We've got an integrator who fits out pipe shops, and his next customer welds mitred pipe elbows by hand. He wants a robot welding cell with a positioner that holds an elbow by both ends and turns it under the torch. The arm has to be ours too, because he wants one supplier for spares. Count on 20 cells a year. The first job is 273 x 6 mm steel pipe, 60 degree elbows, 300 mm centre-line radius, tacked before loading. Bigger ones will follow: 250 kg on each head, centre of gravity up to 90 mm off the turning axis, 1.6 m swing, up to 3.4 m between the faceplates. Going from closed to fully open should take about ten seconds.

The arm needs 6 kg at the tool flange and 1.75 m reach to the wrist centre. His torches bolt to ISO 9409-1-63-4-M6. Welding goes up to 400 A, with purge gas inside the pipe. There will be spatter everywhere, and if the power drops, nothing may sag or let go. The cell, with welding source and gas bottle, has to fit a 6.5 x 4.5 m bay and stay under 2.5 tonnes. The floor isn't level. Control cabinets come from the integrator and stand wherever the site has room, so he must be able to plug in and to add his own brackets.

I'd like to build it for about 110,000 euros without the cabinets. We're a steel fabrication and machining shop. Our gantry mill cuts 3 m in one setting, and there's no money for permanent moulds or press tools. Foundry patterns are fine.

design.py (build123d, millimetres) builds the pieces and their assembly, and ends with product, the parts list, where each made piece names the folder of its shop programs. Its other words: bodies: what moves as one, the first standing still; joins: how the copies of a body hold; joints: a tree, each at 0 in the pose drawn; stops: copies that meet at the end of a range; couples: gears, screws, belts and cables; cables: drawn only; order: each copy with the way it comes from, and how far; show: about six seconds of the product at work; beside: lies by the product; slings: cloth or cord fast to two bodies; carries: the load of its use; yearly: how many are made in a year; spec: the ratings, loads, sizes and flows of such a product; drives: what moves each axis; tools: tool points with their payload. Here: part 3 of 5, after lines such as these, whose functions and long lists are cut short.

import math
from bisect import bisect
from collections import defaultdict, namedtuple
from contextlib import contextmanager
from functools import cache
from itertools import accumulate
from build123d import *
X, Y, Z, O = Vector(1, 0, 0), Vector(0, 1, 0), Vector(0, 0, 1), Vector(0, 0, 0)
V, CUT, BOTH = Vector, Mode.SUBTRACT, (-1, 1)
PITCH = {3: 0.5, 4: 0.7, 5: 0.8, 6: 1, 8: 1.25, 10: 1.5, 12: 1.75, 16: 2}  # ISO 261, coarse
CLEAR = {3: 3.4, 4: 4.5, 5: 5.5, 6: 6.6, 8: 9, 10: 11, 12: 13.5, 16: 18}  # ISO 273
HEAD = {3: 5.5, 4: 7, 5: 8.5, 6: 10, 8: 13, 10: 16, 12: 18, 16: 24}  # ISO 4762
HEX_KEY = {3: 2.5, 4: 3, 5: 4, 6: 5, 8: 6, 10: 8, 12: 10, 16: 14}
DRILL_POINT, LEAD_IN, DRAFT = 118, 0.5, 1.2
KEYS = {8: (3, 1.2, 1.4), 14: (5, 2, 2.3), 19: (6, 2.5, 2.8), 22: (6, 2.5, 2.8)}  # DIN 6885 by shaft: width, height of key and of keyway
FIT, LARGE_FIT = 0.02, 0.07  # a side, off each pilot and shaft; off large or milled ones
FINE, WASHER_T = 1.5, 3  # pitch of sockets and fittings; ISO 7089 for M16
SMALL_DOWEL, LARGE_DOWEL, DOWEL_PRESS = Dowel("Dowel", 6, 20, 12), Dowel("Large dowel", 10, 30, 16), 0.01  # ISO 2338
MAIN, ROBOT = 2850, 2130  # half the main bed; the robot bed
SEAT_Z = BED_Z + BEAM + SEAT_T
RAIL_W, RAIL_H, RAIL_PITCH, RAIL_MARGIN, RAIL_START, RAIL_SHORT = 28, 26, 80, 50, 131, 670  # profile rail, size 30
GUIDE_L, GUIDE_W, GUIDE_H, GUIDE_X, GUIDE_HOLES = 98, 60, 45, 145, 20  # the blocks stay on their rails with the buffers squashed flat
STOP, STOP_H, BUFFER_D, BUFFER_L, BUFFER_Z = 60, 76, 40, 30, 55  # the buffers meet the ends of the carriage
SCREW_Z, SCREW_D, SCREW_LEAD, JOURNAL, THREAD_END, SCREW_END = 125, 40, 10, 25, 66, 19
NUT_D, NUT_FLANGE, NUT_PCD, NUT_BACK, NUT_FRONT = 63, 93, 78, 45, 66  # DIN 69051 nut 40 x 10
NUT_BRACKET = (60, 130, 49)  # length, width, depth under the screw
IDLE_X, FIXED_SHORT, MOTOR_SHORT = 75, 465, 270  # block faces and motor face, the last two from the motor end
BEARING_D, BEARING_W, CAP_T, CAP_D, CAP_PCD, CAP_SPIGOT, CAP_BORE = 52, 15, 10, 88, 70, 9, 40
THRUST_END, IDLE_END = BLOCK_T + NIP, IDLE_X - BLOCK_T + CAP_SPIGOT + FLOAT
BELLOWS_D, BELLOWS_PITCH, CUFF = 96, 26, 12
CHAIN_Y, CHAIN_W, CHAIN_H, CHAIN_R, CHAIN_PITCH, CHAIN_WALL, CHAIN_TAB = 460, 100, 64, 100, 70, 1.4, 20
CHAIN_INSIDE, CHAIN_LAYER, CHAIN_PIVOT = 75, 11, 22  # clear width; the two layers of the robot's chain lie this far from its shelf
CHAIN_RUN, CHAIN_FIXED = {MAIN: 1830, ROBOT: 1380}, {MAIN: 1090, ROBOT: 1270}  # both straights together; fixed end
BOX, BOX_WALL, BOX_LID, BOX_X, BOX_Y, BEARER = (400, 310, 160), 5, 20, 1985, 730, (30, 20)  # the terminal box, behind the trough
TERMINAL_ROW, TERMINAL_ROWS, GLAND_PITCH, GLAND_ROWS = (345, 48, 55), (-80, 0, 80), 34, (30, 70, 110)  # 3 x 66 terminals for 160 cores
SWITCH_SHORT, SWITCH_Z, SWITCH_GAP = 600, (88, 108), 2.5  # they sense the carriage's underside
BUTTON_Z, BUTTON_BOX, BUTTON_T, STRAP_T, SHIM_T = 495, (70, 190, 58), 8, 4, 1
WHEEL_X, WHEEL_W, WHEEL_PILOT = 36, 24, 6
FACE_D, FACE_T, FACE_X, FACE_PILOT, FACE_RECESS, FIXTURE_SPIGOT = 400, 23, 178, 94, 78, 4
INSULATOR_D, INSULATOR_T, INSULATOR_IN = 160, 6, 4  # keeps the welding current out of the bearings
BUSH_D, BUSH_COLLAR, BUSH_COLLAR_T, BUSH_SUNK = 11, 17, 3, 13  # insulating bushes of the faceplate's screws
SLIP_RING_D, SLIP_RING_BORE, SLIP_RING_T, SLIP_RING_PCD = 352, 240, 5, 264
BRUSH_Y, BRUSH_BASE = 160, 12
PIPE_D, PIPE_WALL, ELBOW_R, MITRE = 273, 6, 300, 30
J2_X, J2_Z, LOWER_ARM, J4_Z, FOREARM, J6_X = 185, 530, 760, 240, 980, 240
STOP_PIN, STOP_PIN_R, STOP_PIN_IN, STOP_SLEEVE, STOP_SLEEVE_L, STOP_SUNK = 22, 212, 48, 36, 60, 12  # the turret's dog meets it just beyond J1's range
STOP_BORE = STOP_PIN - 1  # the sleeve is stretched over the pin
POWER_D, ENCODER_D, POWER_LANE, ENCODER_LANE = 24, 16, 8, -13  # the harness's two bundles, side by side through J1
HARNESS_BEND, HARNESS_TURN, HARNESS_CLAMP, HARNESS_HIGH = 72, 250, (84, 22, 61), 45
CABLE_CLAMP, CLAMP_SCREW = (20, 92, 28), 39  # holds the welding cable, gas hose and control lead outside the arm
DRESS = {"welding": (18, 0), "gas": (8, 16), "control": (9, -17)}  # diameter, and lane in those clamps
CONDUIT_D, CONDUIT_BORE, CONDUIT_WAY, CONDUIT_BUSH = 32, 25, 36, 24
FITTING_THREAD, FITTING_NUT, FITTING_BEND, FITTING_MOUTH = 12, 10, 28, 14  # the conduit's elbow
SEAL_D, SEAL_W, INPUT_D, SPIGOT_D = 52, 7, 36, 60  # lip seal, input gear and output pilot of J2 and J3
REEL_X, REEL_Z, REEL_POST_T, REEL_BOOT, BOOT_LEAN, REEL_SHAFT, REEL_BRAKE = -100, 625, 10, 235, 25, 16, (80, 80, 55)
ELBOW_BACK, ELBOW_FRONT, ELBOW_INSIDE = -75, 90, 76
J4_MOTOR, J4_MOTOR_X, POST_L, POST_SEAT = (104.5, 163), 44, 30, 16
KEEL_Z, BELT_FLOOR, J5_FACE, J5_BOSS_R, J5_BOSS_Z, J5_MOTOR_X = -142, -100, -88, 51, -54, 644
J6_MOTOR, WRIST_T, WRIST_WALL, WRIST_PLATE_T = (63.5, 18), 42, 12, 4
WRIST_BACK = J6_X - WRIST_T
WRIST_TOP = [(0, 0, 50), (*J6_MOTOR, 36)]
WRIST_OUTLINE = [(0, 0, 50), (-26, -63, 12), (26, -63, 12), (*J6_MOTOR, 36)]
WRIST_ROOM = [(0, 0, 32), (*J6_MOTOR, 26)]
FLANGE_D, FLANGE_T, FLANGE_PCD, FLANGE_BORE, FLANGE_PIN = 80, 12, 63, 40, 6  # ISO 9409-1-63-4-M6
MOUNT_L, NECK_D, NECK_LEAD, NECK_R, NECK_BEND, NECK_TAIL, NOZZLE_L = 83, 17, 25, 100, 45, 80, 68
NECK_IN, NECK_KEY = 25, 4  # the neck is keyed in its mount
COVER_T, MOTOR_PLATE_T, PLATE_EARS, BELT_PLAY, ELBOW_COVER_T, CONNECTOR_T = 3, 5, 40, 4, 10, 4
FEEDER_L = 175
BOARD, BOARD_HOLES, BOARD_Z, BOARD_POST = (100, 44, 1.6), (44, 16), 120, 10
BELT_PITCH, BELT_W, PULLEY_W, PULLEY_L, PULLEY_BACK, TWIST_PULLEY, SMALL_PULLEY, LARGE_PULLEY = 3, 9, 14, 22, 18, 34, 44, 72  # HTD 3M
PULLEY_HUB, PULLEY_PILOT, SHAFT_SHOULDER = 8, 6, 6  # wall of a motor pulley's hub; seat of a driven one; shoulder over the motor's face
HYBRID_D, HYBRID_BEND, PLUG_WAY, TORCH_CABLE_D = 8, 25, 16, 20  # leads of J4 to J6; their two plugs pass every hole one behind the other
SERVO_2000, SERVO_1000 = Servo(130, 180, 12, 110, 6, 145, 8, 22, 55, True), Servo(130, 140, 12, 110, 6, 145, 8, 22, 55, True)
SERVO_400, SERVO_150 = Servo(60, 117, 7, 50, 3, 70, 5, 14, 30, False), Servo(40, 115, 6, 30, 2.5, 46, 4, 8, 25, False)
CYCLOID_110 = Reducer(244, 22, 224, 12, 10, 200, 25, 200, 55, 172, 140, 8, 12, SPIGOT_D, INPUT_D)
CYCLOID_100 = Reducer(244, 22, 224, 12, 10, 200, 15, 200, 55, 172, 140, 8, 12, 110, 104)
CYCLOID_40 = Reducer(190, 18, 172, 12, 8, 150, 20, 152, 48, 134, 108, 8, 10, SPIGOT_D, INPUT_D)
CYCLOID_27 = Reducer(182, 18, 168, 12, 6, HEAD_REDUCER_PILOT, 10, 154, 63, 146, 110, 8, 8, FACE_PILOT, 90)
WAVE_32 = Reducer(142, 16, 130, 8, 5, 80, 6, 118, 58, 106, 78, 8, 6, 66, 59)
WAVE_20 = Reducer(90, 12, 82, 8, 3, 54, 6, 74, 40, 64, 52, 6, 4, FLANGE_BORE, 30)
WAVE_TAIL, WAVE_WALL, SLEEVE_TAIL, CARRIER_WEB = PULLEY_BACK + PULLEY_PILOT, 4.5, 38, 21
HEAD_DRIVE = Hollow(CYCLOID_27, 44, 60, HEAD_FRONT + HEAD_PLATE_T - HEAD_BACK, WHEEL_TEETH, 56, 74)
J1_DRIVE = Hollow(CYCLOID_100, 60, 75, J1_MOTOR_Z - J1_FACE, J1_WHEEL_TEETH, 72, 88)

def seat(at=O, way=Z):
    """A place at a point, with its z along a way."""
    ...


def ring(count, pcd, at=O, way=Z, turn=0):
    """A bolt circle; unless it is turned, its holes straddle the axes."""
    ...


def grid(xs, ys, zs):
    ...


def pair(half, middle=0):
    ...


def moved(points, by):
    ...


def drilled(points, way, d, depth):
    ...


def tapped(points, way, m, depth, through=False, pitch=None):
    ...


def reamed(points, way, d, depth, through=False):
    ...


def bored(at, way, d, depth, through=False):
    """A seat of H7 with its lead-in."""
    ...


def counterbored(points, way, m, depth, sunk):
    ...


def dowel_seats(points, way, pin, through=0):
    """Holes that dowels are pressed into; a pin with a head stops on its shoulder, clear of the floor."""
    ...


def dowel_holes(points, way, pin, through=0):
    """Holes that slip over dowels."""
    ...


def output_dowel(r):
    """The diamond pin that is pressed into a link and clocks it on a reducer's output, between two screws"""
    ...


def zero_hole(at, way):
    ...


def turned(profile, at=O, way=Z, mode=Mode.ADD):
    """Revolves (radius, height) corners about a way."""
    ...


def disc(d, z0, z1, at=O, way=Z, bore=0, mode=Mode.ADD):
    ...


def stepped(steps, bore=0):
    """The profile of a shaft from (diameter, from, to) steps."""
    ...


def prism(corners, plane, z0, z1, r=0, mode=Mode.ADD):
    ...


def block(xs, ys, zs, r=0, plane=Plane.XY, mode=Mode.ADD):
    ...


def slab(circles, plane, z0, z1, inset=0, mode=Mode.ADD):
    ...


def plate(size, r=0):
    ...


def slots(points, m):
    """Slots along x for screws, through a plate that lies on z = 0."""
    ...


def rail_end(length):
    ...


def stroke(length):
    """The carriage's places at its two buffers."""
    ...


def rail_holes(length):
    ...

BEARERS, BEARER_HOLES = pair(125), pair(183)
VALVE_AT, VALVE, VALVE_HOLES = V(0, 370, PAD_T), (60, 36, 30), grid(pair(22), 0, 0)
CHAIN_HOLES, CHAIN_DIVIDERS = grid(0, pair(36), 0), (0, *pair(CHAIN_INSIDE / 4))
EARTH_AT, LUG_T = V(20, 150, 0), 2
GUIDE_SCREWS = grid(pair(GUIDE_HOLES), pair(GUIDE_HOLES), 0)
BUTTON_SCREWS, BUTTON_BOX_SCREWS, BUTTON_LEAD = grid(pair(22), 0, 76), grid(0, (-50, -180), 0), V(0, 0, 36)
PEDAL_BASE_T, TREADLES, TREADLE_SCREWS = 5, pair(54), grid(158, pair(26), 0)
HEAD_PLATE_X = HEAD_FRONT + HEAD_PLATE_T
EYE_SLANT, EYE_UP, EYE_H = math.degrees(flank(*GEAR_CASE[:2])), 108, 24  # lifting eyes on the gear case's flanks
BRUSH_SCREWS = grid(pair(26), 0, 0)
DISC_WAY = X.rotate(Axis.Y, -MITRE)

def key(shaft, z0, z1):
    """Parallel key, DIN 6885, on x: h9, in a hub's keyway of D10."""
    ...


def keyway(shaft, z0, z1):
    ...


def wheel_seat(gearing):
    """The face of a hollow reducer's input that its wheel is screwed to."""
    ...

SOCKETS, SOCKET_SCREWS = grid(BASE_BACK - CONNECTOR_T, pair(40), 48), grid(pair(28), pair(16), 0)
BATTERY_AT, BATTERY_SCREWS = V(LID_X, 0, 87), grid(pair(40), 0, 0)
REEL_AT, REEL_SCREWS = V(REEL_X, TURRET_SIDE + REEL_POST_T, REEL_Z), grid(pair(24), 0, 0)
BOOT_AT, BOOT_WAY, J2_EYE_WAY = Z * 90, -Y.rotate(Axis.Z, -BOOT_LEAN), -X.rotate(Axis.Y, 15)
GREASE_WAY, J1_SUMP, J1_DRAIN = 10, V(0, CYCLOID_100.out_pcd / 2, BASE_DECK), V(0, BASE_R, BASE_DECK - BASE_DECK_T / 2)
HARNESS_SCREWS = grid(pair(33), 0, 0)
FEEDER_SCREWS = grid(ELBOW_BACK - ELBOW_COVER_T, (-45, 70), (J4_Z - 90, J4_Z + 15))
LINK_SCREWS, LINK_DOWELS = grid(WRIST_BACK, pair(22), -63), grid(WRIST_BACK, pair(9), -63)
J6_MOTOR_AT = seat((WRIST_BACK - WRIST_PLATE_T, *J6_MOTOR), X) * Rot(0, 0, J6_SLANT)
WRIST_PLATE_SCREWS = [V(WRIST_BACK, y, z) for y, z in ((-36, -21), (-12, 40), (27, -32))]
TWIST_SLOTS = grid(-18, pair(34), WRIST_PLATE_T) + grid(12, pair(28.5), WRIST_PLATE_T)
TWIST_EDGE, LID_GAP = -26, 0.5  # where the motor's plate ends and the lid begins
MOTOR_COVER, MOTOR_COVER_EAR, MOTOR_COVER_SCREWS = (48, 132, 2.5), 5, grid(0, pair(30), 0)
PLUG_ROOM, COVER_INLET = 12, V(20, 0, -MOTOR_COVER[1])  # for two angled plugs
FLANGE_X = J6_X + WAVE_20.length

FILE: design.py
def make_wrist_housing():
    with BuildPart() as p:
        slab(WRIST_OUTLINE, Plane.YZ, WRIST_BACK, J6_X)
        slab(WRIST_ROOM, Plane.YZ, WRIST_BACK, J6_X - WRIST_WALL, mode=CUT)
        bored(X * J6_X, X, WAVE_20.pilot, WRIST_WALL, through=True)
        tapped(ring(8, WAVE_20.pcd, X * J6_X, X), X, 3, 10)
        counterbored(moved(LINK_SCREWS, X * WRIST_T), X, 6, WRIST_T, 10)
        tapped(WRIST_PLATE_SCREWS + [(J6_MOTOR_AT * Pos(h)).position for h in TWIST_SLOTS], -X, 4, 10)
        dowel_holes(LINK_DOWELS, -X, SMALL_DOWEL)
        zero_hole(V(J6_X - 6, 0, WRIST_TOP[0][2]), Z)
    return p.part


def make_wrist_plate():
    """The belt room's lid; it goes on once the belt's tension is set."""
    with BuildPart() as p:
        back, motor = WRIST_BACK - WRIST_PLATE_T, Plane(J6_MOTOR_AT)
        slab(WRIST_TOP, Plane.YZ, back, WRIST_BACK)
        split(bisect_by=Plane(motor.origin + motor.x_dir * (TWIST_EDGE - LID_GAP), z_dir=-motor.x_dir))
        drilled([X * back], -X, 22, WRIST_PLATE_T)
        drilled(WRIST_PLATE_SCREWS, X, CLEAR[4], WRIST_PLATE_T)
    return p.part


def make_twist_motor_plate():
    """Carries the J6 motor; its slots set the belt's tension"""
    with BuildPart() as p:
        slab([(-math.hypot(*J6_MOTOR), 0, WRIST_TOP[0][2]), (0, 0, WRIST_TOP[1][2])], Plane.XY, 0, WRIST_PLATE_T)
        split(bisect_by=Plane.YZ.offset(TWIST_EDGE))
        slots(TWIST_SLOTS, 4)
        bored(O, -Z, SERVO_150.pilot, WRIST_PLATE_T, through=True)
        tapped(ring(4, SERVO_150.pcd), -Z, 4, WRIST_PLATE_T, through=True)
        tapped(MOTOR_COVER_SCREWS, -Z, 3, WRIST_PLATE_T, through=True)
    return p.part


def make_wrist_motor_cover():
    with BuildPart() as p:
        width, length, wall = MOTOR_COVER
        half, out = width / 2, width / 2 + PLUG_ROOM
        outline = [(8 - half, 8 - half, 8), (out - 16, 16 - half, 16), (out - 16, half - 16, 16), (8 - half, half - 8, 8)]
        slab(outline, Plane.XY, -length, 0)
        fillet(p.edges().group_by(Axis.Z)[0], 4)
        slab([(h.X, h.Y, 5.5) for h in MOTOR_COVER_SCREWS], Plane.XY, -MOTOR_COVER_EAR, 0)
        slab(outline, Plane.XY, wall - length, 0, wall, CUT)
        drilled(MOTOR_COVER_SCREWS, Z, CLEAR[3], MOTOR_COVER_EAR)
        drilled([COVER_INLET], -Z, PLUG_WAY, wall)
    return p.part


def guard_sizes(r):
    """Steps and bore of the sleeve that keeps cables off a wave generator, which turns at thousands of rpm"""
    tube, end = r.centre - 2 * WAVE_WALL - 2, r.length + 4
    return [(tube, -SLEEVE_TAIL, r.length - 1), (r.centre, r.length - 1, end), (r.centre + 5, end, end + 3)], tube - 3


def cable_sleeve(r):
    with BuildPart() as p:
        turned(stepped(*guard_sizes(r)))
    return p.part


def make_roll_sleeve():
    return cable_sleeve(WAVE_32)


def make_bend_sleeve():
    return cable_sleeve(WAVE_20)


def make_tool_flange():
    """Its face is ISO 9409-1-63-4-M6."""
    with BuildPart() as p:
        r, hole = FLANGE_D / 2, FLANGE_BORE / 2
        turned([(hole + LEAD_IN, 0), (r - 1, 0), (r, 1), (r, FLANGE_T - 1), (r - 1, FLANGE_T), (hole + LEAD_IN, FLANGE_T), (hole, FLANGE_T - LEAD_IN),
                (hole, LEAD_IN)])
        counterbored(ring(6, WAVE_20.out_pcd, Z * FLANGE_T), Z, 4, FLANGE_T, 6)
        tapped(ring(4, FLANGE_PCD, Z * FLANGE_T), Z, 6, FLANGE_T, through=True)
        reamed([V(-FLANGE_PCD / 2, 0, FLANGE_T)], Z, FLANGE_PIN, FLANGE_T, through=True)
        dowel_seats([X * WAVE_20.out_pcd / 2], -Z, output_dowel(WAVE_20))
        zero_hole(V(0, r, FLANGE_T / 2), Y)
    return p.part


# ---------------------------------------------------------------- bought: fasteners, bearings, seals
def cap_screw(m, length):
    with BuildPart() as p:
        r, tip = HEAD[m] / 2, min(0.12 * m, 0.6)
        turned([(0, -length), (m / 2 - tip, -length), (m / 2, tip - length), (m / 2, 0), (r, 0), (r, 0.9 * m), (r - 0.09 * m, m), (0, m)])
        with BuildSketch(Plane.XY.offset(m)):
            RegularPolygon(HEX_KEY[m] / 2, 6, major_radius=False)
        extrude(amount=-0.55 * m, mode=CUT)
    return p.part


def set_screw(m, length):
    with BuildPart() as p:
        turned([(0, -length), (0.38 * m, -length), (m / 2, 0.12 * m - length), (m / 2, 0), (0, 0)])
        with BuildSketch():
            RegularPolygon(m / 4, 6, major_radius=False)
        extrude(amount=-0.4 * length, mode=CUT)
    return p.part


def make_chain_nut():
    with BuildPart() as p:
        with BuildSketch():
            RegularPolygon(5, 6, major_radius=False)
        extrude(amount=5.2)
        turned([(0, 5.2), (4.7, 5.2), (4, 7), (0, 7)])
        disc(6, 0, 7, mode=CUT)
    return p.part


def dowel(pin):
    with BuildPart() as p:
        d, length = pin.d, pin.length
        turned([(0, 0), (0.4 * d, 0), (d / 2, d / 10), (d / 2, length - d / 10), (0.4 * d, length), (0, length)])
    return p.part


def diamond_pin(pin):
    """DIN 6321 C, pressed in to its shoulder. Its head bears on two lands, toward y, and is relieved along x, the line to the pilot"""
    with BuildPart() as p:
        shank, r, land = pin.d / 2, (pin.head - FIT) / 2, pin.land / 2
        turned([(0, 0), (shank - LEAD_IN, 0), (shank, LEAD_IN), (shank, pin.pressed), (r, pin.pressed), (r, pin.length - 0.6 * r), (0.8 * r, pin.length), (0, pin.length)])
        for s in BOTH:
            prism([(s * land, -r), (s * r, -r), (s * r, r), (s * land, r), (s * 0.8 * r, 0)][::s], Plane.XY, pin.pressed, pin.length, mode=CUT)
    return p.part


def make_eye_bolt():
    """DIN 580, M10."""
    with BuildPart() as p:
        turned([(0, -17), (5, -17), (5, 0), (12.5, 0), (12.5, 3), (7, 8), (0, 8)])
        with Locations(seat(Z * EYE_H, X)):
            Torus(17.5, 5)
    return p.part


def sleeve(bore, d, length, z=0):
    with BuildPart() as p:
        disc(d, z, z + length, bore=bore)
    return p.part


def lip_seal(shaft, d):
    """Radial shaft seal, DIN 3760."""
    with BuildPart() as p:
        r = shaft / 2
        turned([(r + 1.5, 0), (d / 2, 0), (d / 2, SEAL_W), (d / 2 - 2, SEAL_W), (d / 2 - 2, 2), (r + 3, 2), (r + 2, 6), (r, 6), (r, 5)])
    return p.part


def make_insulating_bush():
    with BuildPart() as p:
        turned(stepped([(BUSH_D - 0.2, BUSH_SUNK + INSULATOR_IN - FACE_T + 0.2, 0), (BUSH_COLLAR, 0, BUSH_COLLAR_T)], 8.2))
    return p.part


def make_slide_buffer():
    with BuildPart() as p:
        r = BUFFER_D / 2
        turned([(0, -12), (4, -12), (4, 0), (r, 0), (r, BUFFER_L - 2), (r - 2, BUFFER_L), (0, BUFFER_L)])
    return p.part


def grommet(hole, wall, bore=8):
    with BuildPart() as p:
        turned(stepped([(hole + 2, -wall - 2, -wall), (hole, -wall, 0), (hole + 6, 0, 2)], bore))
    return p.part


def hex_post(m, flats, length, stud=0):
    with BuildPart() as p:
        with BuildSketch():
            RegularPolygon(flats / 2, 6, major_radius=False)
        extrude(amount=length)
        disc(m, 3 if stud else 0, length, mode=CUT)
        if stud:
            disc(m, -stud, 0)
    return p.part


# ---------------------------------------------------------------- bought: motors and gearing
def rotor_steps(s, gap=0.0):
    """Encoder disc, brake disc, magnet core and shaft"""
    back, d, f = -s.length, s.shaft + gap / 5, s.frame
    marks = [0.95 * back - gap, 0.9 * back + gap, 0.76 * back - gap, 0.7 * back + gap, 0.6 * back - gap, 0.15 * back + gap, s.shaft_l]
    return list(zip((0.35 * f + 2 * gap, d, 0.6 * f + 2 * gap, d, 0.5 * f + 2 * gap, d - (0 if gap else FIT)), marks, marks[1:]))


def servo_case(s):
    with BuildPart() as p:
        half, cap = s.frame / 2, 0.84 * s.length
        block(pair(half), pair(half), (-cap, 0), 0.08 * s.frame)
        with BuildSketch(Plane.XY.offset(-s.flange)):
            with Locations(*((1.18 * h.X, 1.18 * h.Y) for h in ring(4, s.pcd))):
                RectangleRounded(HEAD[s.screw] + 0.13 * s.pcd + 1, HEAD[s.screw] + 0.13 * s.pcd + 1, HEAD[s.screw] / 2)
        extrude(amount=-s.length, mode=CUT)
        block(pair(0.8 * half), (-0.8 * half, 0.62 * half), (-s.length, -cap), 0.2 * s.frame)  # encoder cap
        for x in pair(0.15 * s.frame):
            disc(min(0.12 * s.length, 0.2 * s.frame), 0, half - 1, V(x, 0, -0.92 * s.length), Y)  # keyed power and encoder sockets
        turned([(0, 0), (s.pilot / 2 - FIT, 0), (s.pilot / 2 - FIT, s.pilot_h - LEAD_IN), (s.pilot / 2 - LEAD_IN, s.pilot_h), (0, s.pilot_h)])
        turned(stepped(rotor_steps(s, 0.4)), mode=CUT)
        drilled(ring(4, s.pcd), Z, CLEAR[s.screw], s.flange)
    return p.part


def servo_rotor(s):
    with BuildPart() as p:
        turned(stepped(rotor_steps(s)))
        key(s.shaft, 14 if s.geared else SHAFT_SHOULDER + 1, s.shaft_l - 3)
        if s.geared:
            drilled([Z * s.shaft_l], Z, 6, 18)
        else:
            disc(s.shaft + 3, s.pilot_h + 0.5, SHAFT_SHOULDER)
    return p.part


def carrier_steps(r, gap=0.0):
    return [(r.out + gap, 8 - gap, 14 - gap), (r.out + 4 + gap, 14 - gap, 22 + gap), (r.out + gap, 22 + gap, r.length)]


def reducer_case(r):
    with BuildPart() as p:
        turned(stepped([(r.pilot - 2 * (FIT if r.pilot < 200 else LARGE_FIT), -r.pilot_h, 0), (r.d, 0, r.flange), (r.body, r.flange, r.length - 3)], r.centre + 0.1))
        turned(stepped(carrier_steps(r, 0.1)), mode=CUT)
        drilled(ring(r.count, r.pcd, Z * r.flange), Z, CLEAR[r.screw], r.flange)
        if r is CYCLOID_100:  # the grease's way between the discs and cranks
            disc(r.out_pcd + GREASE_WAY, 0, 8, bore=r.out_pcd - GREASE_WAY, mode=CUT)
            drilled(ring(3, r.out_pcd, Z), Z, GREASE_WAY - 2, r.pilot_h + 1)
    return p.part


def output_holes(r):
    return ring(r.out_count, r.out_pcd, Z * r.length)


def reducer_output(r, gearing=None):
    with BuildPart() as p:
        turned(stepped([*carrier_steps(r), (r.spigot - 2 * FIT, r.length, r.length + 4)], r.centre + 0.1))
        if gearing:  # the centre tube, with a rounded mouth
            way, floor = gearing.tube - 6, r.length - CARRIER_WEB
            disc(r.centre + 2, floor, r.length + 4, bore=way)
            disc(gearing.tube, -gearing.back - 3, floor, bore=way)
            fillet(p.edges().group_by(Axis.Z)[0], 1)
        drilled(output_holes(r), Z, r.out_screw, 2.4 * r.out_screw)
        if gearing is J1_DRIVE:
            drilled([V(0, -J1_SUMP.Y, r.length)], Z, GREASE_WAY, r.length)
        if gearing is not HEAD_DRIVE:  # there a dowel would bridge the insulation
            dowel_holes([V(r.out_pcd / 2, 0, r.length)], Z, output_dowel(r))
    return p.part


def make_input_gear():
    """Sits on the motor's shaft; z = 0 is the motor's face."""
    with BuildPart() as p:
        turned([(0, 110), (INPUT_D / 2 - 1, 110), (INPUT_D / 2, 109), (INPUT_D / 2, 10), (INPUT_D / 2 - 1, 9), (0, 9)])
        disc(SERVO_1000.shaft, 0, SERVO_1000.shaft_l, mode=CUT)
        keyway(SERVO_1000.shaft, 0, SERVO_1000.shaft_l)
        counterbored([Z * 110], Z, 6, 60, 45)
    return p.part


def centre_gear(gearing):
    with BuildPart() as p:
        r, face = gearing.reducer, wheel_seat(gearing)
        turned(stepped([(gearing.bore - 2 * FIT, face - WHEEL_PILOT, face), (r.centre, face, r.length - CARRIER_WEB - 0.1)], gearing.tube + 2))
        drilled(ring(6, gearing.pcd, Z * face), -Z, 6, 14)
    return p.part


def pulley_screws(r, z):
    return ring(4, r.centre - WAVE_WALL, Z * z)


def wave_generator(r):
    with BuildPart() as p:
        disc(r.centre, -WAVE_TAIL, r.length - 2, bore=r.centre - 2 * WAVE_WALL)
        drilled(pulley_screws(r, -WAVE_TAIL), -Z, 3, 9)
    return p.part


def pulley_d(teeth):
    return teeth * BELT_PITCH / math.pi - 0.76


def toothed_rim(teeth, bore, start):
    """A pulley's teeth, with the flange at their far end."""
    d, end = pulley_d(teeth), PULLEY_W - 1.5
    turned(stepped([(d, start, end), (d + 5, end, PULLEY_W)], bore))
    with BuildSketch(Plane.XY.offset(start)) as gaps:
        with PolarLocations(d / 2, teeth):
            Rectangle(2.4, 1.7)
    extrude(gaps.sketch, end - start, mode=CUT)


def motor_pulley(s, teeth):
    """Keyed, against the shaft's shoulder; with one flange, so that it slides into its belt."""
    with BuildPart() as p:
        toothed_rim(teeth, s.shaft, 0)
        disc(s.shaft + 2 * PULLEY_HUB, PULLEY_W, PULLEY_L, bore=s.shaft)
        keyway(s.shaft, 0, PULLEY_L)
        drilled([hub_screw(s)], X, 4, PULLEY_HUB + 1)
    return p.part


def hub_screw(s):
    return V(s.shaft / 2 + PULLEY_HUB, 0, (PULLEY_W + PULLEY_L) / 2)


def driven_pulley(teeth, r):
    """Piloted on the wave generator and screwed to its end."""
    with BuildPart() as p:
        bore = r.centre - 2 * WAVE_WALL - 1
        disc(pulley_d(teeth) + 5, 0, 1.5, bore=bore)
        toothed_rim(teeth, bore, 1.5)
        disc(r.centre, 0, PULLEY_PILOT, mode=CUT)
        drilled(pulley_screws(r, PULLEY_W), Z, CLEAR[3], PULLEY_W)
    return p.part


def belt(span, teeth, motor_teeth):
    """From the driven pulley on z to the motor's on x; its teeth are left off"""
    with BuildPart() as p:
        wheels = [(0, 0, pulley_d(teeth) / 2), (span, 0, pulley_d(motor_teeth) / 2)]
        slab(wheels, Plane.XY, 2.5, 2.5 + BELT_W, -1.4)
        slab(wheels, Plane.XY, 0, 14, mode=CUT)
    return p.part


# ---------------------------------------------------------------- bought: slides
def rail_outline(gap=0.0):
    w = RAIL_W / 2 + gap
    right = [(w, 0), (w, 9), (w - 4, 13), (w - 4, 16), (w, 20 - gap), (w, RAIL_H - 2), (w - 2, RAIL_H + gap)]
    return right + [(-y, z) for y, z in right[::-1]]


def rail(length):
    with BuildPart() as p:
        prism(rail_outline(), Plane.YZ, RAIL_START, rail_end(length))
        counterbored(moved(rail_holes(length), Z * RAIL_H), Z, 8, RAIL_H, 12)
    return p.part


def make_guide_block():
    with BuildPart() as p:
        block(pair(35), pair(GUIDE_W / 2), (6, GUIDE_H))
        block(pair(GUIDE_L / 2), pair(GUIDE_W / 2 - 1), (6, GUIDE_H - 2))
        prism(rail_outline(0.04), Plane.YZ, -GUIDE_L, GUIDE_L, mode=CUT)
        drilled(moved(GUIDE_SCREWS, Z * GUIDE_H), Z, 8, 10)
    return p.part


def ball_screw(length):
    """Along z from the slide's idle end; the ball track is left off"""
    with BuildPart() as p:
        f = length - FIXED_SHORT
        marks = [IDLE_END - 4, IDLE_END + BEARING_W, IDLE_X + 15, f - 15, f + THRUST_END - 2 * BEARING_W, f + THREAD_END, f + 118]
        turned(stepped(list(zip((JOURNAL, 32, SCREW_D, 32, JOURNAL, SCREW_END - FIT), marks, marks[1:]))))
        key(SCREW_END, f + 92, f + 116)
    return p.part


def make_ball_nut():
    with BuildPart() as p:
        face = NUT_BRACKET[0] / 2
        turned(stepped([(NUT_D - 2 * FIT, -NUT_BACK, face), (NUT_FLANGE, face, face + 14), (NUT_D - 2 * FIT, face + 14, NUT_FRONT)], SCREW_D + 0.1))
        drilled(ring(4, NUT_PCD, Z * (face + 14)), Z, CLEAR[8], 14)
    return p.part


def make_lock_nut():
    with BuildPart() as p:
        turned(stepped([(32, 0, 2), (38, 2, 18)], JOURNAL))
        with Locations((0, 0, 10)), PolarLocations(19, 4):
            Box(4, 5, 16, mode=CUT)
    return p.part


def make_coupling():
    with BuildPart() as p:
        turned(stepped([(55, 0, 30), (50, 30, 48), (55, 48, 78)]))
        for shaft, *ends in ((SCREW_END, 0, 28), (SERVO_1000.shaft, 50, 78)):
            disc(shaft, *ends, mode=CUT)
            keyway(shaft, *ends)
    return p.part


def bellows_spans(length, at):
    """The idle and the motor side of the nut."""
    return (IDLE_X, at - NUT_BACK + CUFF), (at + NUT_FRONT - CUFF, length - FIXED_SHORT)

def bellows(length, at, side):
    """It has folds enough for the whole stroke."""
    with BuildPart() as p:
        start, end = bellows_spans(length, at)[side]
        near, far = bellows_spans(length, stroke(length)[0])[1]
        first, last, folds = start + CUFF + 2, end - CUFF - 2, 2 * round((far - near) / BELLOWS_PITCH)
        radius = lambda k: BELLOWS_D / 2 - 2 if k % 2 else NUT_D / 2 + (1 if 0 < k < folds else 0)
        inside = [(NUT_D / 2, start), *((radius(k), first + (last - first) * k / folds) for k in range(folds + 1)), (NUT_D / 2, end)]
        turned(inside + [(r + (2 if first < z < last - 1 else 1), z) for r, z in inside[::-1]])
        for z in (*pair(5.25, start + CUFF / 2), *pair(5.25, end - CUFF / 2)):
            disc(NUT_D + 3.2, *pair(0.7, z), bore=NUT_D + 1)  # beads beside the clips
    return p.part


def make_cuff_clip():
    with BuildPart() as p:
        r = NUT_D / 2 + 0.9
        disc(2 * r + 1.4, -4.5, 4.5, bore=2 * r)
        block((r + 0.2, r + 9), pair(7), pair(4.5))
        disc(7, 7, 14, X * (r + 5), Y)
    return p.part


def chain_bend(length, at):
    """Where the middle of a chain's bend lies on its slide, and the way that the bend faces."""
    way = 1 if length == MAIN else -1
    return (way * CHAIN_RUN[length] + at + CHAIN_FIXED[length]) / 2, way


def drag_chain(length, at):
    """About the middle of its bend, which faces +x. The links are one hollow shell"""
    bend, _ = chain_bend(length, at)
    upper, lower = abs(bend - at) - CHAIN_TAB, abs(bend - CHAIN_FIXED[length]) - CHAIN_TAB
    arc = math.pi * CHAIN_R

    def band(half):
        with BuildSketch(Plane.XZ) as outline:
            Circle(CHAIN_R + half)
            Circle(CHAIN_R - half, mode=CUT)
            Rectangle(4 * CHAIN_R, 4 * CHAIN_R, align=(Align.MAX, Align.CENTER), mode=CUT)
            for run, z in ((upper, CHAIN_R), (lower, -CHAIN_R)):
                with Locations((-run / 2, z)):
                    Rectangle(run, 2 * half)
        return outline.sketch

    def along(s):
        turn = min(max(s - upper, 0), arc)
        return Rot(0, math.degrees(turn / CHAIN_R), 0) * Pos(s - upper - turn, 0, CHAIN_R)

    links = [CHAIN_PITCH * (k + 0.5) for k in range(int((upper + arc + lower) / CHAIN_PITCH))]
    with BuildPart() as p:
        extrude(band(CHAIN_H / 2), CHAIN_W / 2, both=True)
        for half, mode in ((CHAIN_W / 2 - CHAIN_WALL, CUT), (CHAIN_INSIDE / 2 + CHAIN_WALL, Mode.ADD), (CHAIN_INSIDE / 2, CUT)):  # side plates
            extrude(band(CHAIN_H / 2 - CHAIN_WALL), half, both=True, mode=mode)
        with Locations(*map(along, links)):
            Box(42, CHAIN_INSIDE, CHAIN_H + 12, mode=CUT)  # gaps between the cross bars
        with Locations(*(along(s) * Pos(0, y, 0) for s in links for y in pair(CHAIN_W / 2))):
            Cylinder(CHAIN_PIVOT / 2, 2, rotation=(90, 0, 0))
        if length == ROBOT:
            extrude(band(CHAIN_WALL / 2), CHAIN_INSIDE / 2, both=True)  # shelf
            for y in CHAIN_DIVIDERS:
                extrude(Pos(0, y, 0) * band(CHAIN_H / 2 - CHAIN_WALL / 2), CHAIN_WALL / 2, both=True)
        with Locations(*(along(s) * Pos(0, 0, z) for s in links for z in pair(CHAIN_H / 2))):
            Box(4, CHAIN_W, 26, mode=CUT)  # joints of the side plates
        for run, z in ((upper, CHAIN_R - CHAIN_H / 2), (lower, -CHAIN_R - CHAIN_H / 2)):
            block((-run - 2 * CHAIN_TAB, -run), pair(CHAIN_W / 2), (z, z + CHAIN_WALL))
            drilled(moved(CHAIN_HOLES, V(-run - CHAIN_TAB, 0, z)), -Z, CLEAR[6], CHAIN_WALL)
    return p.part


def make_limit_switch():
    with BuildPart() as p:
        block(pair(15), (-20, 0), (SWITCH_Z[0] - 10, SEAT_Z + 5), 3)
        disc(16, SEAT_Z + 5, SEAT_Z + GUIDE_H - SWITCH_GAP, -Y * 10)
        drilled(grid(0, 0, SWITCH_Z), Y, CLEAR[5], 20)
    return p.part


# ---------------------------------------------------------------- bought: controls and welding gear
# The cables that leave the terminal box, with their diameters; each line is a column of glands, from the bottom up.
BOX_LEADS = {"left slide encoder": 8, "left slide power": 12, "interface": 9,
             "left far switch": 5, "left head encoder": 8, "left head power": 12,
             "left slow switch": 5, "left end switch": 5, "left buttons": 7,
             "left earth": 7, "right earth": 7, "pedal": 8,
             "right end switch": 5, "right slow switch": 5, "right buttons": 7,
             "right far switch": 5, "right slide power": 12, "right head power": 12,
             "right slide encoder": 8, "valve": 5, "right head encoder": 8,
             "robot end switch": 5, "robot earth": 7, "control": 9,
             "robot slide power": 12, "arm power 1": 13, "arm encoder 1": 10,
             "robot slide encoder": 8, "arm power 2": 13, "arm encoder 2": 10,
             "robot far switch": 5}
GLAND_SIZES, GLAND_L = {16: (10, 20), 20: (13, 24)}, 24  # by thread: largest cable, and width across flats
Gland = namedtuple("Gland", "column row m at")


def gland_of(name):
    column, row = divmod(list(BOX_LEADS).index(name), len(GLAND_ROWS))
    m = min(m for m, (largest, _) in GLAND_SIZES.items() if largest >= BOX_LEADS[name])
    return Gland(column, row, m, V(GLAND_PITCH * (column - len(BOX_LEADS) // len(GLAND_ROWS) / 2), -BOX[1] / 2, GLAND_ROWS[row]))


GLANDS = [gland_of(name) for name in BOX_LEADS]
BOX_HOLES, BOX_LID_SCREWS = grid(BEARER_HOLES, BEARERS, BOX_WALL), grid(pair(BOX[0] / 2 - 10), pair(BOX[1] / 2 - 10), BOX[2])
BOX_SOCKETS = grid((-110, 0, 110), BOX[1] / 2, pair(35, BOX[2] / 2))
BOX_SOCKET_SCREWS = [at + V(h.X, 0, h.Y) for at in BOX_SOCKETS for h in SOCKET_SCREWS]


def make_terminal_box():
    """Motor power, encoders and 24 V have a row of terminals each, drawn as one block"""
    with BuildPart() as p:
        length, width, height = TERMINAL_ROW
        plate(BOX, 8)
        block(pair(BOX[0] / 2 - BOX_WALL), pair(BOX[1] / 2 - BOX_WALL), (BOX_WALL, BOX[2]), 4, mode=CUT)
        for at in BOX_LID_SCREWS:
            disc(16, BOX_WALL - BOX[2], 0, at)
        for y in TERMINAL_ROWS:
            block(pair(length / 2), pair(width / 2, y), (BOX_WALL, BOX_WALL + height))
        for gland in GLANDS:
            drilled([gland.at], -Y, gland.m, BOX_WALL)
        for at in BOX_SOCKETS:
            block(pair(21, at.X), pair(14, at.Z), (-at.Y, BOX_WALL - at.Y), 3, Plane.XZ, CUT)
        drilled(BOX_SOCKET_SCREWS, Y, 4, BOX_WALL)
        drilled(BOX_LID_SCREWS, Z, 6, 14)
        drilled(BOX_HOLES, Z, CLEAR[6], BOX_WALL)
    return p.part


def make_terminal_lid():
    with BuildPart() as p:
        block(pair(BOX[0] / 2), pair(BOX[1] / 2), (BOX[2], BOX[2] + BOX_LID), 8)
        fillet(p.edges().group_by(Axis.Z)[-1], 3)
        block(pair(BOX[0] / 2 - 18), pair(BOX[1] / 2 - BOX_WALL), (BOX[2], BOX[2] + BOX_LID - BOX_WALL), 4, mode=CUT)
        drilled(BOX_LID_SCREWS, -Z, CLEAR[6], BOX_LID)
    return p.part


def cable_gland(m):
    with BuildPart() as p:
        bore, flats = GLAND_SIZES[m]
        for z, height in ((0, 4), (8, 11)):
            with BuildSketch(Plane.XY.offset(z)):
                RegularPolygon(flats / 2, 6, major_radius=False)
            extrude(amount=height)
        disc(m, -BOX_WALL, GLAND_L)
        disc(bore, -BOX_WALL, GLAND_L, mode=CUT)
    return p.part


def make_earth_lug():
    with BuildPart() as p:
        block((-7, 14), pair(6), (0, LUG_T), 4)
        disc(9, 11, 28, Z * 5, X)
        drilled([O], -Z, 6.4, LUG_T)
    return p.part


def make_pedal_socket():
    with BuildPart() as p:
        turned(stepped([(16, -10, 0), (26, 0, 4), (20, 4, 9)], 9))
    return p.part


BUTTONS = (-62, -115, -170)


def make_button_box():
    with BuildPart() as p:
        width, length, height = BUTTON_BOX
        block(pair(width / 2), (-length - 20, -20), (0, height), 8)
        fillet(p.edges().group_by(Axis.Z)[-1], 4)
        drilled(BUTTON_BOX_SCREWS, -Z, 4, 10)
        drilled(grid(0, BUTTONS, height), Z, 22, 30)  # IEC 60947-5-1, 22 mm
    return p.part


def push_button(d, height):
    with BuildPart() as p:
        turned(stepped([(22, -20, 0), (29, 0, 6), (18, 6, height - 8), (d, height - 8, height)]))
        fillet(p.edges().group_by(Axis.Z)[-1], 3)
    return p.part


def make_blanking_plug():
    with BuildPart() as p:
        turned(stepped([(22, -20, 0), (29, 0, 2)]))
    return p.part


def make_earth_brush():
    """Bears on the slip ring"""
    with BuildPart() as p:
        plate((68, 36, BRUSH_BASE), 4)
        block(pair(18), pair(16), (BRUSH_BASE, 50), 3)
        block(pair(14), pair(12), (50, FACE_X - FACE_T - SLIP_RING_T - HEAD_PLATE_X))
        drilled(BRUSH_SCREWS, -Z, 6, BRUSH_BASE)
    return p.part


def make_purge_fitting():
    with BuildPart() as p:
        with BuildSketch():
            RegularPolygon(8.5, 6, major_radius=False)
        extrude(amount=10)
        turned(stepped([(12, -12, 10), (15, 10, 30)]))
        disc(6, -12, 30, mode=CUT)
    return p.part


def make_purge_valve():
    """One inlet, and an outlet with its solenoid for each head"""
    with BuildPart() as p:
        plate(VALVE, 3)
        for y in pair(VALVE[1] / 4):
            block(pair(12), pair(8, y), (VALVE[2], VALVE[2] + 32), 2)
        drilled(VALVE_HOLES, -Z, CLEAR[5], VALVE[2])
    return p.part


def make_harness_clamp():
    """Its two halves are drawn as one"""
    with BuildPart() as p:
        plate(HARNESS_CLAMP, 4)
        for d, lane in ((POWER_D, POWER_LANE), (ENCODER_D, ENCODER_LANE)):
            disc(d, *pair(HARNESS_CLAMP[1] / 2), V(lane, 0, HARNESS_HIGH), Y, mode=CUT)
        drilled(HARNESS_SCREWS, -Z, CLEAR[6], HARNESS_CLAMP[2])
    return p.part


def make_cable_clamp():
    """Its two halves are drawn as one"""
    with BuildPart() as p:
        plate(CABLE_CLAMP, 6)
        for d, lane in DRESS.values():
            disc(d, *pair(CABLE_CLAMP[0] / 2), V(0, lane, CABLE_CLAMP[2] / 2), X, mode=CUT)
        drilled(grid(0, pair(CLAMP_SCREW), 0), -Z, CLEAR[5], CABLE_CLAMP[2])
    return p.part


def make_conduit_elbow():
    """Its threaded foot turns on its own, so the mouth stays toward -x as it is screwed in."""
    with BuildPart() as p:
        with BuildSketch():
            RegularPolygon(18, 6, major_radius=False)
        extrude(amount=FITTING_NUT)
        disc(CONDUIT_D, -FITTING_THREAD, 0)
        disc(CONDUIT_BORE, -FITTING_THREAD, FITTING_NUT, mode=CUT)
        with BuildSketch(Plane.XY.offset(FITTING_NUT)):
            Circle(CONDUIT_D / 2)
            Circle(CONDUIT_BORE / 2, mode=CUT)
        revolve(axis=Axis((-FITTING_BEND, 0, FITTING_NUT), -Y), revolution_arc=90)
        r, bore = CONDUIT_D / 2, CONDUIT_BORE / 2
        turned([(bore, 0), (r + 4, 0), (r + 4, FITTING_MOUTH), (r, FITTING_MOUTH), (r, 2), (bore, 2)], V(-FITTING_BEND, 0, FITTING_NUT + FITTING_BEND), -X)
    return p.part


def make_foot_switch():
    with BuildPart() as p:
        prism([(8, 0), (166, 0), (166, 6), (150, 6), (150, 48), (120, 48), (8, 26)], Plane.XZ, -40, 40)
        drilled(TREADLE_SCREWS, -Z, CLEAR[4], 6)
    return p.part


def make_arm_socket():
    with BuildPart() as p:
        plate((66, 42, 6), 4)
        block(pair(23), pair(18), (6, 62), 6)
        disc(28, 62, 82)
        block(pair(20), pair(13), (-12, 0), 3)
        drilled(SOCKET_SCREWS, -Z, CLEAR[4], 6)
    return p.part


def make_battery_pack():
    with BuildPart() as p:
        plate((92, 18, 12), 2)
        for z in (18, 32):
            disc(15, -27, 27, Z * z, X)
        drilled(BATTERY_SCREWS, -Z, 4, 9)
    return p.part


def make_wire_feeder():
    """Four-roll feeder with its motor, gas valve and two pressure knobs, in the elbow's frame."""
    with BuildPart() as p:
        face = ELBOW_BACK - ELBOW_COVER_T
        block((-55, 80), (J4_Z - 100, J4_Z + 35), (face - 6, face), 8, Plane.YZ)
        block((-32, 42), (J4_Z - 65, J4_Z + 30), (face - FEEDER_L, face - 6), 10, Plane.YZ)
        turned(stepped([(84, 42, 65), (70, 65, 115), (50, 115, 125)]), V(face - 110, 0, J4_Z - 40), Y)
        for x in (face - 80, face - 150):
            turned(stepped([(10, 30, 50), (22, 50, 72)]), V(x, 5, J4_Z))
            disc(40, 32, 42, V(x, 0, J4_Z - 20), -Y)
        drilled(FEEDER_SCREWS, X, CLEAR[6], 6)
    return p.part


def make_wire_reel():
    """Covered spool, ISO 544 S 300, on a braked hub."""
    with BuildPart() as p:
        turned([(0, 0), (32, 0), (32, 18), (132, 22), (150, 36), (150, 108), (132, 122), (40, 126), (36, 138), (0, 138)])
        turned([(0, 140), (15, 140), (15, 185), (8, REEL_BOOT), (0, REEL_BOOT)], BOOT_AT, BOOT_WAY)  # boot of the wire conduit
        disc(REEL_SHAFT - 2 * FIT, -REEL_BRAKE[2], 0)
        drilled(REEL_SCREWS, -Z, 8, 14)
    return p.part


def make_reel_brake():
    with BuildPart() as p:
        plate(REEL_BRAKE, 6)
        drilled([O], -Z, REEL_SHAFT, REEL_BRAKE[2] - 5)
        counterbored(moved(REEL_SCREWS, Z * REEL_BRAKE[2]), Z, 8, REEL_BRAKE[2], REEL_BRAKE[2] - REEL_POST_T)
    return p.part


def make_torch_mount():
    """Collision sensor for a flange of ISO 9409-1-63-4-M6; its stem passes back through the wrist."""
    with BuildPart() as p:
        stem, pilot, floor = WRIST_BACK - FLANGE_X - FLANGE_T - 24, FLANGE_BORE / 2 - FIT, MOUNT_L - NECK_IN
        turned([(4, stem), (9, stem), (9, stem + 15), (9.5, stem + 15), (9.5, -4), (pilot, -4), (pilot, 0), (FLANGE_D / 2, 0), (FLANGE_D / 2, 10),
                (31, 10), (31, 55), (27, 62), (22, 62), (22, MOUNT_L - 3), (19, MOUNT_L), (NECK_D / 2 + FIT, MOUNT_L), (NECK_D / 2 + FIT, floor), (4, floor)])
        disc(FLANGE_PIN - FIT, -6, 0, -X * FLANGE_PCD / 2)
        counterbored(ring(4, FLANGE_PCD, Z * MOUNT_L), Z, 6, MOUNT_L, MOUNT_L - 10)
        block(pair(NECK_KEY / 2), (0, NECK_D / 2 + 2.2), (floor, MOUNT_L), mode=CUT)
        for way in (X, -X):
            drilled([way * 22 + Z * (MOUNT_L - 12)], way, 5, 15)
    return p.part


def make_cable_end():
    with BuildPart() as p:
        turned([(9, 0), (30, 0), (33, -4), (33, -38), (24, -52), (15, -100), (11, -100), (11, -20), (9, -20)])
    return p.part


NECK_END = Pos(0, -NECK_R, NECK_LEAD) * Rot(NECK_BEND, 0, 0) * Pos(0, NECK_R, NECK_TAIL)


def make_swan_neck():
    with BuildPart() as p:
        with BuildLine() as path:
            lead = Line((0, 0, -NECK_IN), (0, 0, NECK_LEAD))
            bend = TangentArc(lead @ 1, (NECK_END * Pos(0, 0, -NECK_TAIL)).position, tangent=Z)
            Line(bend @ 1, NECK_END.position)
        with BuildSketch(Plane.XY.offset(-NECK_IN)):
            Circle(NECK_D / 2)
            Circle(3, mode=CUT)
        sweep(path=path.wire())
        block(pair(NECK_KEY / 2 - FIT), (5, NECK_D / 2 + 2), (2 - NECK_IN, -4))
        turned(stepped([(16, 0, 12), (11, 12, 40)], 6), NECK_END.position, Plane(NECK_END).z_dir)  # tip holder
        drilled([(NECK_END * Pos(6, 0, 20)).position], X, 4, 12)  # gas ports
    return p.part


def make_contact_tip():
    with BuildPart() as p:
        turned([(0.7, 32), (3, 32), (3, 40), (4, 40), (4, 60), (2.5, NOZZLE_L), (0.7, NOZZLE_L)])
    return p.part


def make_gas_nozzle():
    with BuildPart() as p:
        turned([(8, 0), (11, 0), (11, 42), (9, NOZZLE_L), (7.5, NOZZLE_L), (9, 42), (9, 12), (8, 12)])
    return p.part


WELDER, WELDER_CONTROL = (390, 600, 600), V(45, 0, 110)


def make_welding_source():
    with BuildPart() as p:
        width, depth, height = WELDER
        block(pair(width / 2 - 5), (60, height - 5), (-depth, -50), 14, Plane.XZ)
        for at in grid(pair(150), (90, depth - 60), 35):
            disc(70, -15, 15, at, X)
        with Locations(*grid(pair(width / 2 - 5), range(150, 520, 90), range(130, 400, 34))):
            Box(8, 60, 10, mode=CUT)  # louvres
    return p.part


def make_welder_front():
    with BuildPart() as p:
        width, _, height = WELDER
        block(pair(width / 2), (55, height), (-50, 0), 24, Plane.XZ)
        fillet(p.edges().group_by(Axis.Y)[0], 12)
        block(pair(150), (400, 560), (-8, 0), 10, Plane.XZ, CUT)
        with Locations(*grid(-75, 0, (*range(90, 210, 24), *range(255, 375, 24)))):
            Box(160, 30, 13, mode=CUT)  # air inlet
        for z in (140, 305):
            block((25, 160), pair(58, z), (-25, 0), 8, Plane.XZ, CUT)
            disc(36, 0, 25, V(90, 0, z), Y)  # welding sockets
        disc(22, 0, 25, WELDER_CONTROL, Y)  # socket of the robot interface
    return p.part


def make_welder_panel():
    with BuildPart() as p:
        block(pair(149), (401, 559), (-8, -3), 10, Plane.XZ)
        disc(40, -3, 16, V(60, 0, 465), -Y)
        with Locations(*grid(range(-120, 130, 40), 2, 420), *grid((-90, -20), 2, 525)):
            Box(26, 4, 16)
    return p.part


def make_gas_cylinder():
    """40 litres, with valve and a regulator with two outlets."""
    with BuildPart() as p:
        disc(219, 0, 1420)
        fillet(p.edges().group_by(Axis.Z)[-1], 95)
        plate((260, 260, 40), 30)  # foot
        turned(stepped([(70, 1400, 1450), (34, 1450, 1540), (64, 1540, 1555)]))
        turned(stepped([(24, 0, 50), (56, 50, 95)]), Z * 1495, X)
        disc(54, -14, 14, V(72, 0, 1545), Y)
    return p.part


def make_pipe_elbow():
    """Drawn as a smooth bend; the mitred one's ends are straight"""
    with BuildPart() as p:
        with BuildSketch(Plane(seat(O, DISC_WAY))):
            Circle(PIPE_D / 2)
            Circle(PIPE_D / 2 - PIPE_WALL, mode=CUT)
        revolve(axis=Axis(Y.cross(DISC_WAY) * ELBOW_R, Y), revolution_arc=2 * MITRE)
    return p.part


# ---------------------------------------------------------------- the list of pieces
CREAM, ORANGE, GREY, BLACK = "#ddd8b8 paint", "#e2541e paint", "#b4b5a2 paint", "blackened steel"
S235, IRON, CAST_ALLOY, ALLOY, SHEET_ALLOY = "mild steel S235", "cast iron", "aluminium A356", "aluminium 6061-T6", "aluminium 5052-H32"
S355, TOUGH_STEEL, PHENOLIC = "structural steel S355", "alloy steel 42CrMo4", "phenolic laminate"
pieces = {}


def made(material, finish, *names):
    pieces.update({n: {"folder": n.lower().replace(" ", "_"), "material": material, "finish": finish} for n in names})


def bought(name, what, finish="steel", grams=None, **more):
    pieces[name] = {"bought": what, "finish": finish, **({"grams": grams} if grams else {}), **more}


def threads(points, way, m, depth, male=False, pitch=None):
    return [{"male": male, "d": m, "pitch": pitch or PITCH[m], "from": tuple(p), "to": tuple(p - way * depth)} for p in points]


made(S235, GREY, "Main beam", "Robot beam", "Main rail seat", "Robot rail seat", "Cross tube", "End plate", "Drive deck", "Idle deck", "Foot tab", "Floor plate",
     "Tie plate", "Seat end", "Tray bracket", "Main tray", "Robot tray", "Cable trough", "Box bearer")
made(S235, BLACK, "Stop block", "Bearing block", "Bearing cap", "Idle cap", "Motor bracket", "Nut bracket", "Carriage", "Side plate", "Chain bracket",
     "Button bracket", "Pedal base",
     "Head shim", "Fixture flange", "Fixture tube", "Fixture disc", "Fixture jaw", "Tension plate", "Roll motor plate")
made(S235, "#c9ad3c zinc steel", "Faceplate")  # yellow passivated; the slip ring's seat is masked
made(S235, ORANGE, "Column tube", "Pedestal tube", "Column foot", "Pedestal foot", "Column top", "Pedestal top", "Gusset", "Pedal hood")
made(S235, CREAM, "Reducer plate", "Seal cover", "Seal collar", "Guard", "Guard apron", "Connector plate", "Battery lid", "Reel post", "Clamp bracket",
     "Wrist plate", "Twist motor plate", "Head side cover")
made(IRON, CREAM, "Head housing", "Arm base", "Turret")
made(CAST_ALLOY, CREAM, "Lower arm", "Elbow housing", "Forearm tube", "Forearm head", "Wrist link")
made(SHEET_ALLOY, CREAM, "Cable box cover", "Lower arm cover", "Elbow cover", "Belt cover")
made(ALLOY, CREAM, "Wrist housing")
made(ALLOY, "aluminium", "Roll sleeve", "Bend sleeve")
made(TOUGH_STEEL, BLACK, "Head pinion", "Head wheel", "Turret wheel", "Tool flange", "Stop pin")
made(S355, BLACK, "Shoulder clamp ring", "Elbow clamp ring")
made("copper", "copper", "Slip ring")
made(PHENOLIC, "#6b4226 plastic", "Insulating ring")
made("PA12", "white plastic", "Lead duct", "Roll liner")
made("PA12", CREAM, "Wrist motor cover")
made("FR4", "green plastic", "Battery board")

SERVOS = {"Shoulder servo": (SERVO_2000, "2 kW 9.55 N m, to 4000 rpm,"), "Large servo": (SERVO_1000, "1 kW 4.77 N m, to 4000 rpm,"),
          "Forearm servo": (SERVO_400, "400 W 1.27 N m, to 6700 rpm,"), "Wrist servo": (SERVO_150, "150 W 0.48 N m, to 6700 rpm,")}
for name, (s, rating) in SERVOS.items():
    case, rotor, brake = {"Shoulder servo": (8200, 2600, 20), "Large servo": (5700, 1700, 20), "Forearm servo": (1200, 360, 8), "Wrist servo": (620, 140, 7)}[name]
    what = f"AC servo motor 200 V {rating} with oil seal, 24 V {brake} W holding brake and absolute encoder"
    bought(name, what, "black paint", case, material="steel")
    bought(f"{name} rotor", what, "steel", rotor, threads=threads([Z * s.shaft_l] * s.geared, Z, 6, 18))

REDUCERS = {"Main reducer": (CYCLOID_110, "cycloidal reducer size 110, 111:1, 1078 N m, with main bearings and seal", 8400, 8600),
            "Turret reducer": (CYCLOID_100, "hollow cycloidal reducer size 100, 36.75:1, 980 N m, with main bearings and seal", 8400, 9100),
            "Elbow reducer": (CYCLOID_40, "cycloidal reducer size 40, 105:1, 412 N m, with main bearings and seal", 4400, 4500),
            "Head reducer": (CYCLOID_27, "hollow cycloidal reducer size 27, 36.57:1, 265 N m, with main bearings and seal", 3300, 4700),
            "Roll reducer": (WAVE_32, "large-bore hollow strain wave reducer size 32, 50:1, 43 N m, with crossed roller bearing", 1250, 1350),
            "Bend reducer": (WAVE_20, "hollow strain wave reducer size 20, 80:1, 34 N m, with crossed roller bearing", 500, 520),
            "Twist reducer": (WAVE_20, "hollow strain wave reducer size 20, 50:1, 25 N m, with crossed roller bearing", 500, 520)}
for name, (r, what, case, output) in REDUCERS.items():
    bought(name, what, CREAM if r.centre == INPUT_D else BLACK, case, material="steel")
    bought(f"{name} output", what, "steel", output, threads=threads(output_holes(r), Z, r.out_screw, 2.4 * r.out_screw))
    bought(f"{name} input", what, "steel", {INPUT_D: 550, 104: 2000, 90: 1200, 59: 520, 30: 160}[r.centre])
    if r in (WAVE_32, WAVE_20):
        pieces[f"{name} input"]["threads"] = threads(pulley_screws(r, -WAVE_TAIL), -Z, 3, 9)
HOLLOWS = {"Head": HEAD_DRIVE, "Turret": J1_DRIVE}
for name, gearing in HOLLOWS.items():
    pieces[f"{name} reducer input"]["threads"] = threads(ring(6, gearing.pcd, Z * wheel_seat(gearing)), -Z, 6, 14)

PULLEYS = {"Roll pulley": (LARGE_PULLEY, WAVE_32), "Wrist pulley": (SMALL_PULLEY, WAVE_20)}
for name, (teeth, r) in PULLEYS.items():
    bought(name, f"timing pulley HTD 3M, {teeth} teeth, seat {r.centre} H7 and four screw holes machined to order", "aluminium")
MOTOR_PULLEYS = {"Forearm servo": (SERVO_400, SMALL_PULLEY), "Wrist servo": (SERVO_150, TWIST_PULLEY)}
for name, (s, teeth) in MOTOR_PULLEYS.items():
    bought(f"{name} pulley", f"timing pulley HTD 3M, {teeth} teeth, one flange, bore {s.shaft} H7 with keyway", "aluminium",
           threads=threads([hub_screw(s)], X, 4, PULLEY_HUB - KEYS[s.shaft][2]))
BELTS = {"Roll belt": (math.dist(J4_MOTOR, (0, J4_Z)), LARGE_PULLEY, SMALL_PULLEY), "Bend belt": (FOREARM - J5_MOTOR_X, SMALL_PULLEY, SMALL_PULLEY),
         "Twist belt": (math.hypot(*J6_MOTOR), SMALL_PULLEY, TWIST_PULLEY)}
for name, (span, *teeth) in BELTS.items():
    bought(name, f"timing belt HTD {BELT_PITCH * round(2 * span / BELT_PITCH + sum(teeth) / 2)}-3M-{BELT_W}", "black rubber", material="rubber")

SCREW_SET, GUIDE_SET = "ball screw 40 x 10 with flanged nut, ends machined to order", "linear guide size 30, rail with sealed blocks"
for name, length in (("Main", MAIN), ("Robot", ROBOT)):
    bought(f"{name} ball screw", SCREW_SET, threads=threads([Z * (length - FIXED_SHORT + THREAD_END)], Z, JOURNAL, 24, True, FINE))
    bought(f"{name} rail", GUIDE_SET)
bought("Ball nut", SCREW_SET, grams=1900)
bought("Guide block", GUIDE_SET, grams=900, threads=threads(moved(GUIDE_SCREWS, Z * GUIDE_H), Z, 8, 10))
for ring_name in ("inner", "outer"):
    bought(f"Idle bearing {ring_name}", "BEARING 6205-2RS")
    bought(f"Thrust bearing {ring_name}", "sealed angular contact bearing pair 7205-2RS DF, greased for life, 25 x 52 x 30")
bought("Lock nut", "self-locking precision shaft nut M25 x 1.5, 38 x 18", BLACK, threads=threads([Z * 18], Z, JOURNAL, 18, pitch=FINE))
bought("Coupling", "backlash-free jaw coupling size 24, 55 x 78, keyed clamping hubs 19 and 22", "aluminium", 420)
bought("Slide buffer", "polyurethane buffer 40 x 30 with M8 stud", "#e6dcb0 plastic", 60, threads=threads([O], Z, 8, 12, True))
bought("Stop sleeve", f"polyurethane spring tube {STOP_BORE} x {STOP_SLEEVE} x {STOP_SLEEVE_L}, 90 Shore A", "#e6dcb0 rubber", 45, material="polyurethane rubber")
bought("Limit switch", "inductive safety limit switch 24 V, two channels, range 5 mm", "black plastic", 90)
for side in ("Left", "Right", "Robot"):
    fitted, grams = (", shelves and dividers", 2800) if side == "Robot" else ("", 3200)
    bought(f"{side} drag chain", f"drag chain 45 x {CHAIN_INSIDE}, R {CHAIN_R}, with end brackets{fitted}", "black plastic", grams, material="PA6")
    for end in ("idle", "drive"):
        bought(f"{side} {end} bellows", "round bellows 63 x 96, spatter-proof coated fabric", "black fabric", material="fabric")
bought("Cuff clip", "worm-drive hose clip 50 to 70, DIN 3017", BLACK, 25)
bought("Beam grommet", "grommet 14 x 8 for a 5 mm wall", "black rubber", material="rubber")
bought("Column grommet", "grommet 14 x 8 for an 8 mm wall", "black rubber", material="rubber")
BOX_SET = "die-cast terminal box 400 x 310 x 180 with sealed lid and three rails of 5.2 mm terminals, drilled and tapped to order"
bought("Terminal box", BOX_SET, "grey paint", 6500, threads=[t for g in GLANDS for t in threads([g.at], -Y, g.m, BOX_WALL, pitch=FINE)]
       + threads(BOX_SOCKET_SCREWS, Y, 4, BOX_WALL) + threads(BOX_LID_SCREWS, Z, 6, 14))
bought("Terminal lid", BOX_SET, "grey paint", 1900)
for m, (largest, _) in GLAND_SIZES.items():
    bought(f"Gland M{m}", f"brass cable gland M{m} x {FINE} with screen contact, for {largest - 5} to {largest} mm", "nickel", 2 * m,
           threads=threads([O], Z, m, BOX_WALL, True, FINE))
bought("Pedal socket", "panel socket M16 x 1.5, 4 poles", "black plastic", 20, threads=threads([O], Z, 16, 10, True, FINE))
bought("Button box", "push-button enclosure for three 22 mm units", "#c9c4b4 plastic", 280,
       threads=threads(BUTTON_BOX_SCREWS, -Z, 4, 10) + threads(grid(0, BUTTONS, BUTTON_BOX[2]), Z, 22, 20, pitch=FINE))
for name, what, colour in (("Start button", "push button", "green"), ("Stop button", "two-channel stop button", "red"),
                           ("Emergency stop", "two-channel latching mushroom button", "#7a1512")):
    bought(name, f"{what} 22 mm 24 V", f"{colour} plastic", 40, threads=threads([O], Z, 22, 20, True, FINE))
bought("Blanking plug", "blanking plug 22 mm", "#c9c4b4 plastic", 8, threads=threads([O], Z, 22, 20, True, FINE))
bought("Foot switch", "foot switch 24 V", "dark grey paint", 450)
bought("Earth brush", "insulated holder with sprung copper-graphite brush, 250 A", "copper", 450, threads=threads(BRUSH_SCREWS, -Z, 6, BRUSH_BASE))
bought("Purge fitting", "rotary push-in fitting M12 x 1.5 for 8 mm hose", "brass", 35, threads=threads([O], Z, 12, 12, True, FINE))
bought("Purge valve", "twin 2/2 solenoid gas valve 24 V 5 W, with push-in ports for 8 mm hose", "brass", 380)
bought("Input seal", "radial shaft seal 36 x 52 x 7", "black rubber", material="rubber NBR")
bought("Centre seal", "radial shaft seal 44 x 60 x 7", "black rubber", material="rubber NBR")
bought("Turret seal", "radial shaft seal 60 x 75 x 7", "black rubber", material="rubber NBR")
bought("Insulating bush", "collared insulating bush for M8, glass-epoxy laminate", "#b9b46a plastic", 2)
bought("Harness clamp", f"split polyamide cable clamp for {POWER_D} and {ENCODER_D} mm", "black plastic", 90)
bought("Cable clamp", "split polyamide cable clamp for 18, 9 and 8 mm", "#c9c4b4 plastic", 45)
bought("Wrist grommet", f"slit strain-relief grommet {PLUG_WAY} x {HYBRID_D} for a 2.5 mm wall", "black rubber", material="rubber")
bought("Conduit grommet", f"sleeve grommet {CONDUIT_D} x {CONDUIT_WAY} x {CONDUIT_BUSH}", "black rubber", material="rubber")
bought("Conduit elbow", f"swivelling 90 degree fitting M{CONDUIT_D} x {FINE} for corrugated conduit {CONDUIT_D}, with strain relief", "black plastic", 90,
       threads=threads([O], Z, CONDUIT_D, FITTING_THREAD, True, FINE))
bought("Lead grommet", "sleeve grommet 9 x 20 x 14", "black rubber", material="rubber")
bought("Arm socket", "keyed heavy-duty connector with hood", "grey paint", 350)
bought("Battery pack", "encoder battery pack, 2 lithium cells 3.6 V in a holder", "blue plastic", 60, threads=threads(BATTERY_SCREWS, -Z, 4, 9))
bought("Board post", "hexagon spacer M3 x 10, male and female", "brass", threads=threads([O], Z, 3, 4, True) + threads([Z * BOARD_POST], Z, 3, 7))
bought("Motor post", f"hexagon spacer M5 x {POST_L}, tapped through", "zinc steel", threads=threads([Z * POST_L], Z, 5, POST_L))
bought("Wire feeder", "four-roll wire feeder 24 V 80 W with gas valve", "black paint", 4200)
bought("Wire reel", "covered wire spool S 300 on a braked hub", "#9a9a98 plastic", 16500, threads=threads(REEL_SCREWS, -Z, 8, 14))
bought("Reel brake", "adjustable friction brake of the spool's hub, in its housing", "#9a9a98 paint", 600)
CABLE_END_X = WRIST_BACK - 9
bought("Torch mount", "torch mount with collision switch, 350 A", "black plastic", 750,
       threads=threads([Z * (CABLE_END_X - FLANGE_X - FLANGE_T)], Z, 18, 15, True,
                       FINE) + [t for w in (X, -X) for t in threads([w * 22 + Z * (MOUNT_L - 12)], w, 5, 13)])
bought("Torch cable end", "rotary end of the coaxial torch cable, 350 A", "black rubber", 260, threads=threads([O], Z, 18, 20, pitch=FINE))
bought("Swan neck", "swan neck 45 degrees with liner and tip holder, 350 A", "stainless steel", 280,
       threads=threads([(NECK_END * Pos(0, 0, 12)).position], Plane(NECK_END).z_dir, 16, 12, True, FINE) + threads([(NECK_END * Pos(0, 0, 40)).position],
                                                                                                                   Plane(NECK_END).z_dir, 6, 10))
bought("Contact tip", "contact tip M6 for 1.2 mm wire", "copper", threads=threads([Z * 40], Z, 6, 8, True))
bought("Gas nozzle", "gas nozzle 22 x 68", "chrome", threads=threads([Z * 12], Z, 16, 12, pitch=FINE))
for name, finish, grams in (("Welding source", "#2f6fb0 paint", 47000), ("Welder front", "#a9a89c plastic", 2500), ("Welder panel", "dark grey plastic", 500)):
    bought(name, "MIG/MAG welding source 380 V, 30 to 400 A, with robot interface", finish, grams)
bought("Gas cylinder", "shielding gas cylinder 40 l with regulator and two flow meters", "#6f8a8c paint", 58000)
bought("Pipe elbow", "steel pipe elbow 273 x 6, 60 degrees", "#7a5a4e paint", 12400, material="steel", prop=True)
bought("Chain nut", "ISO7040 M6", "zinc steel")
bought("Washer", "ISO7089 M16", BLACK)
bought("Jaw washer", "ISO7089 M12", BLACK)
for pin in (SMALL_DOWEL, LARGE_DOWEL):
    bought(pin.name, f"ISO2338 {pin.d}x{pin.length}")
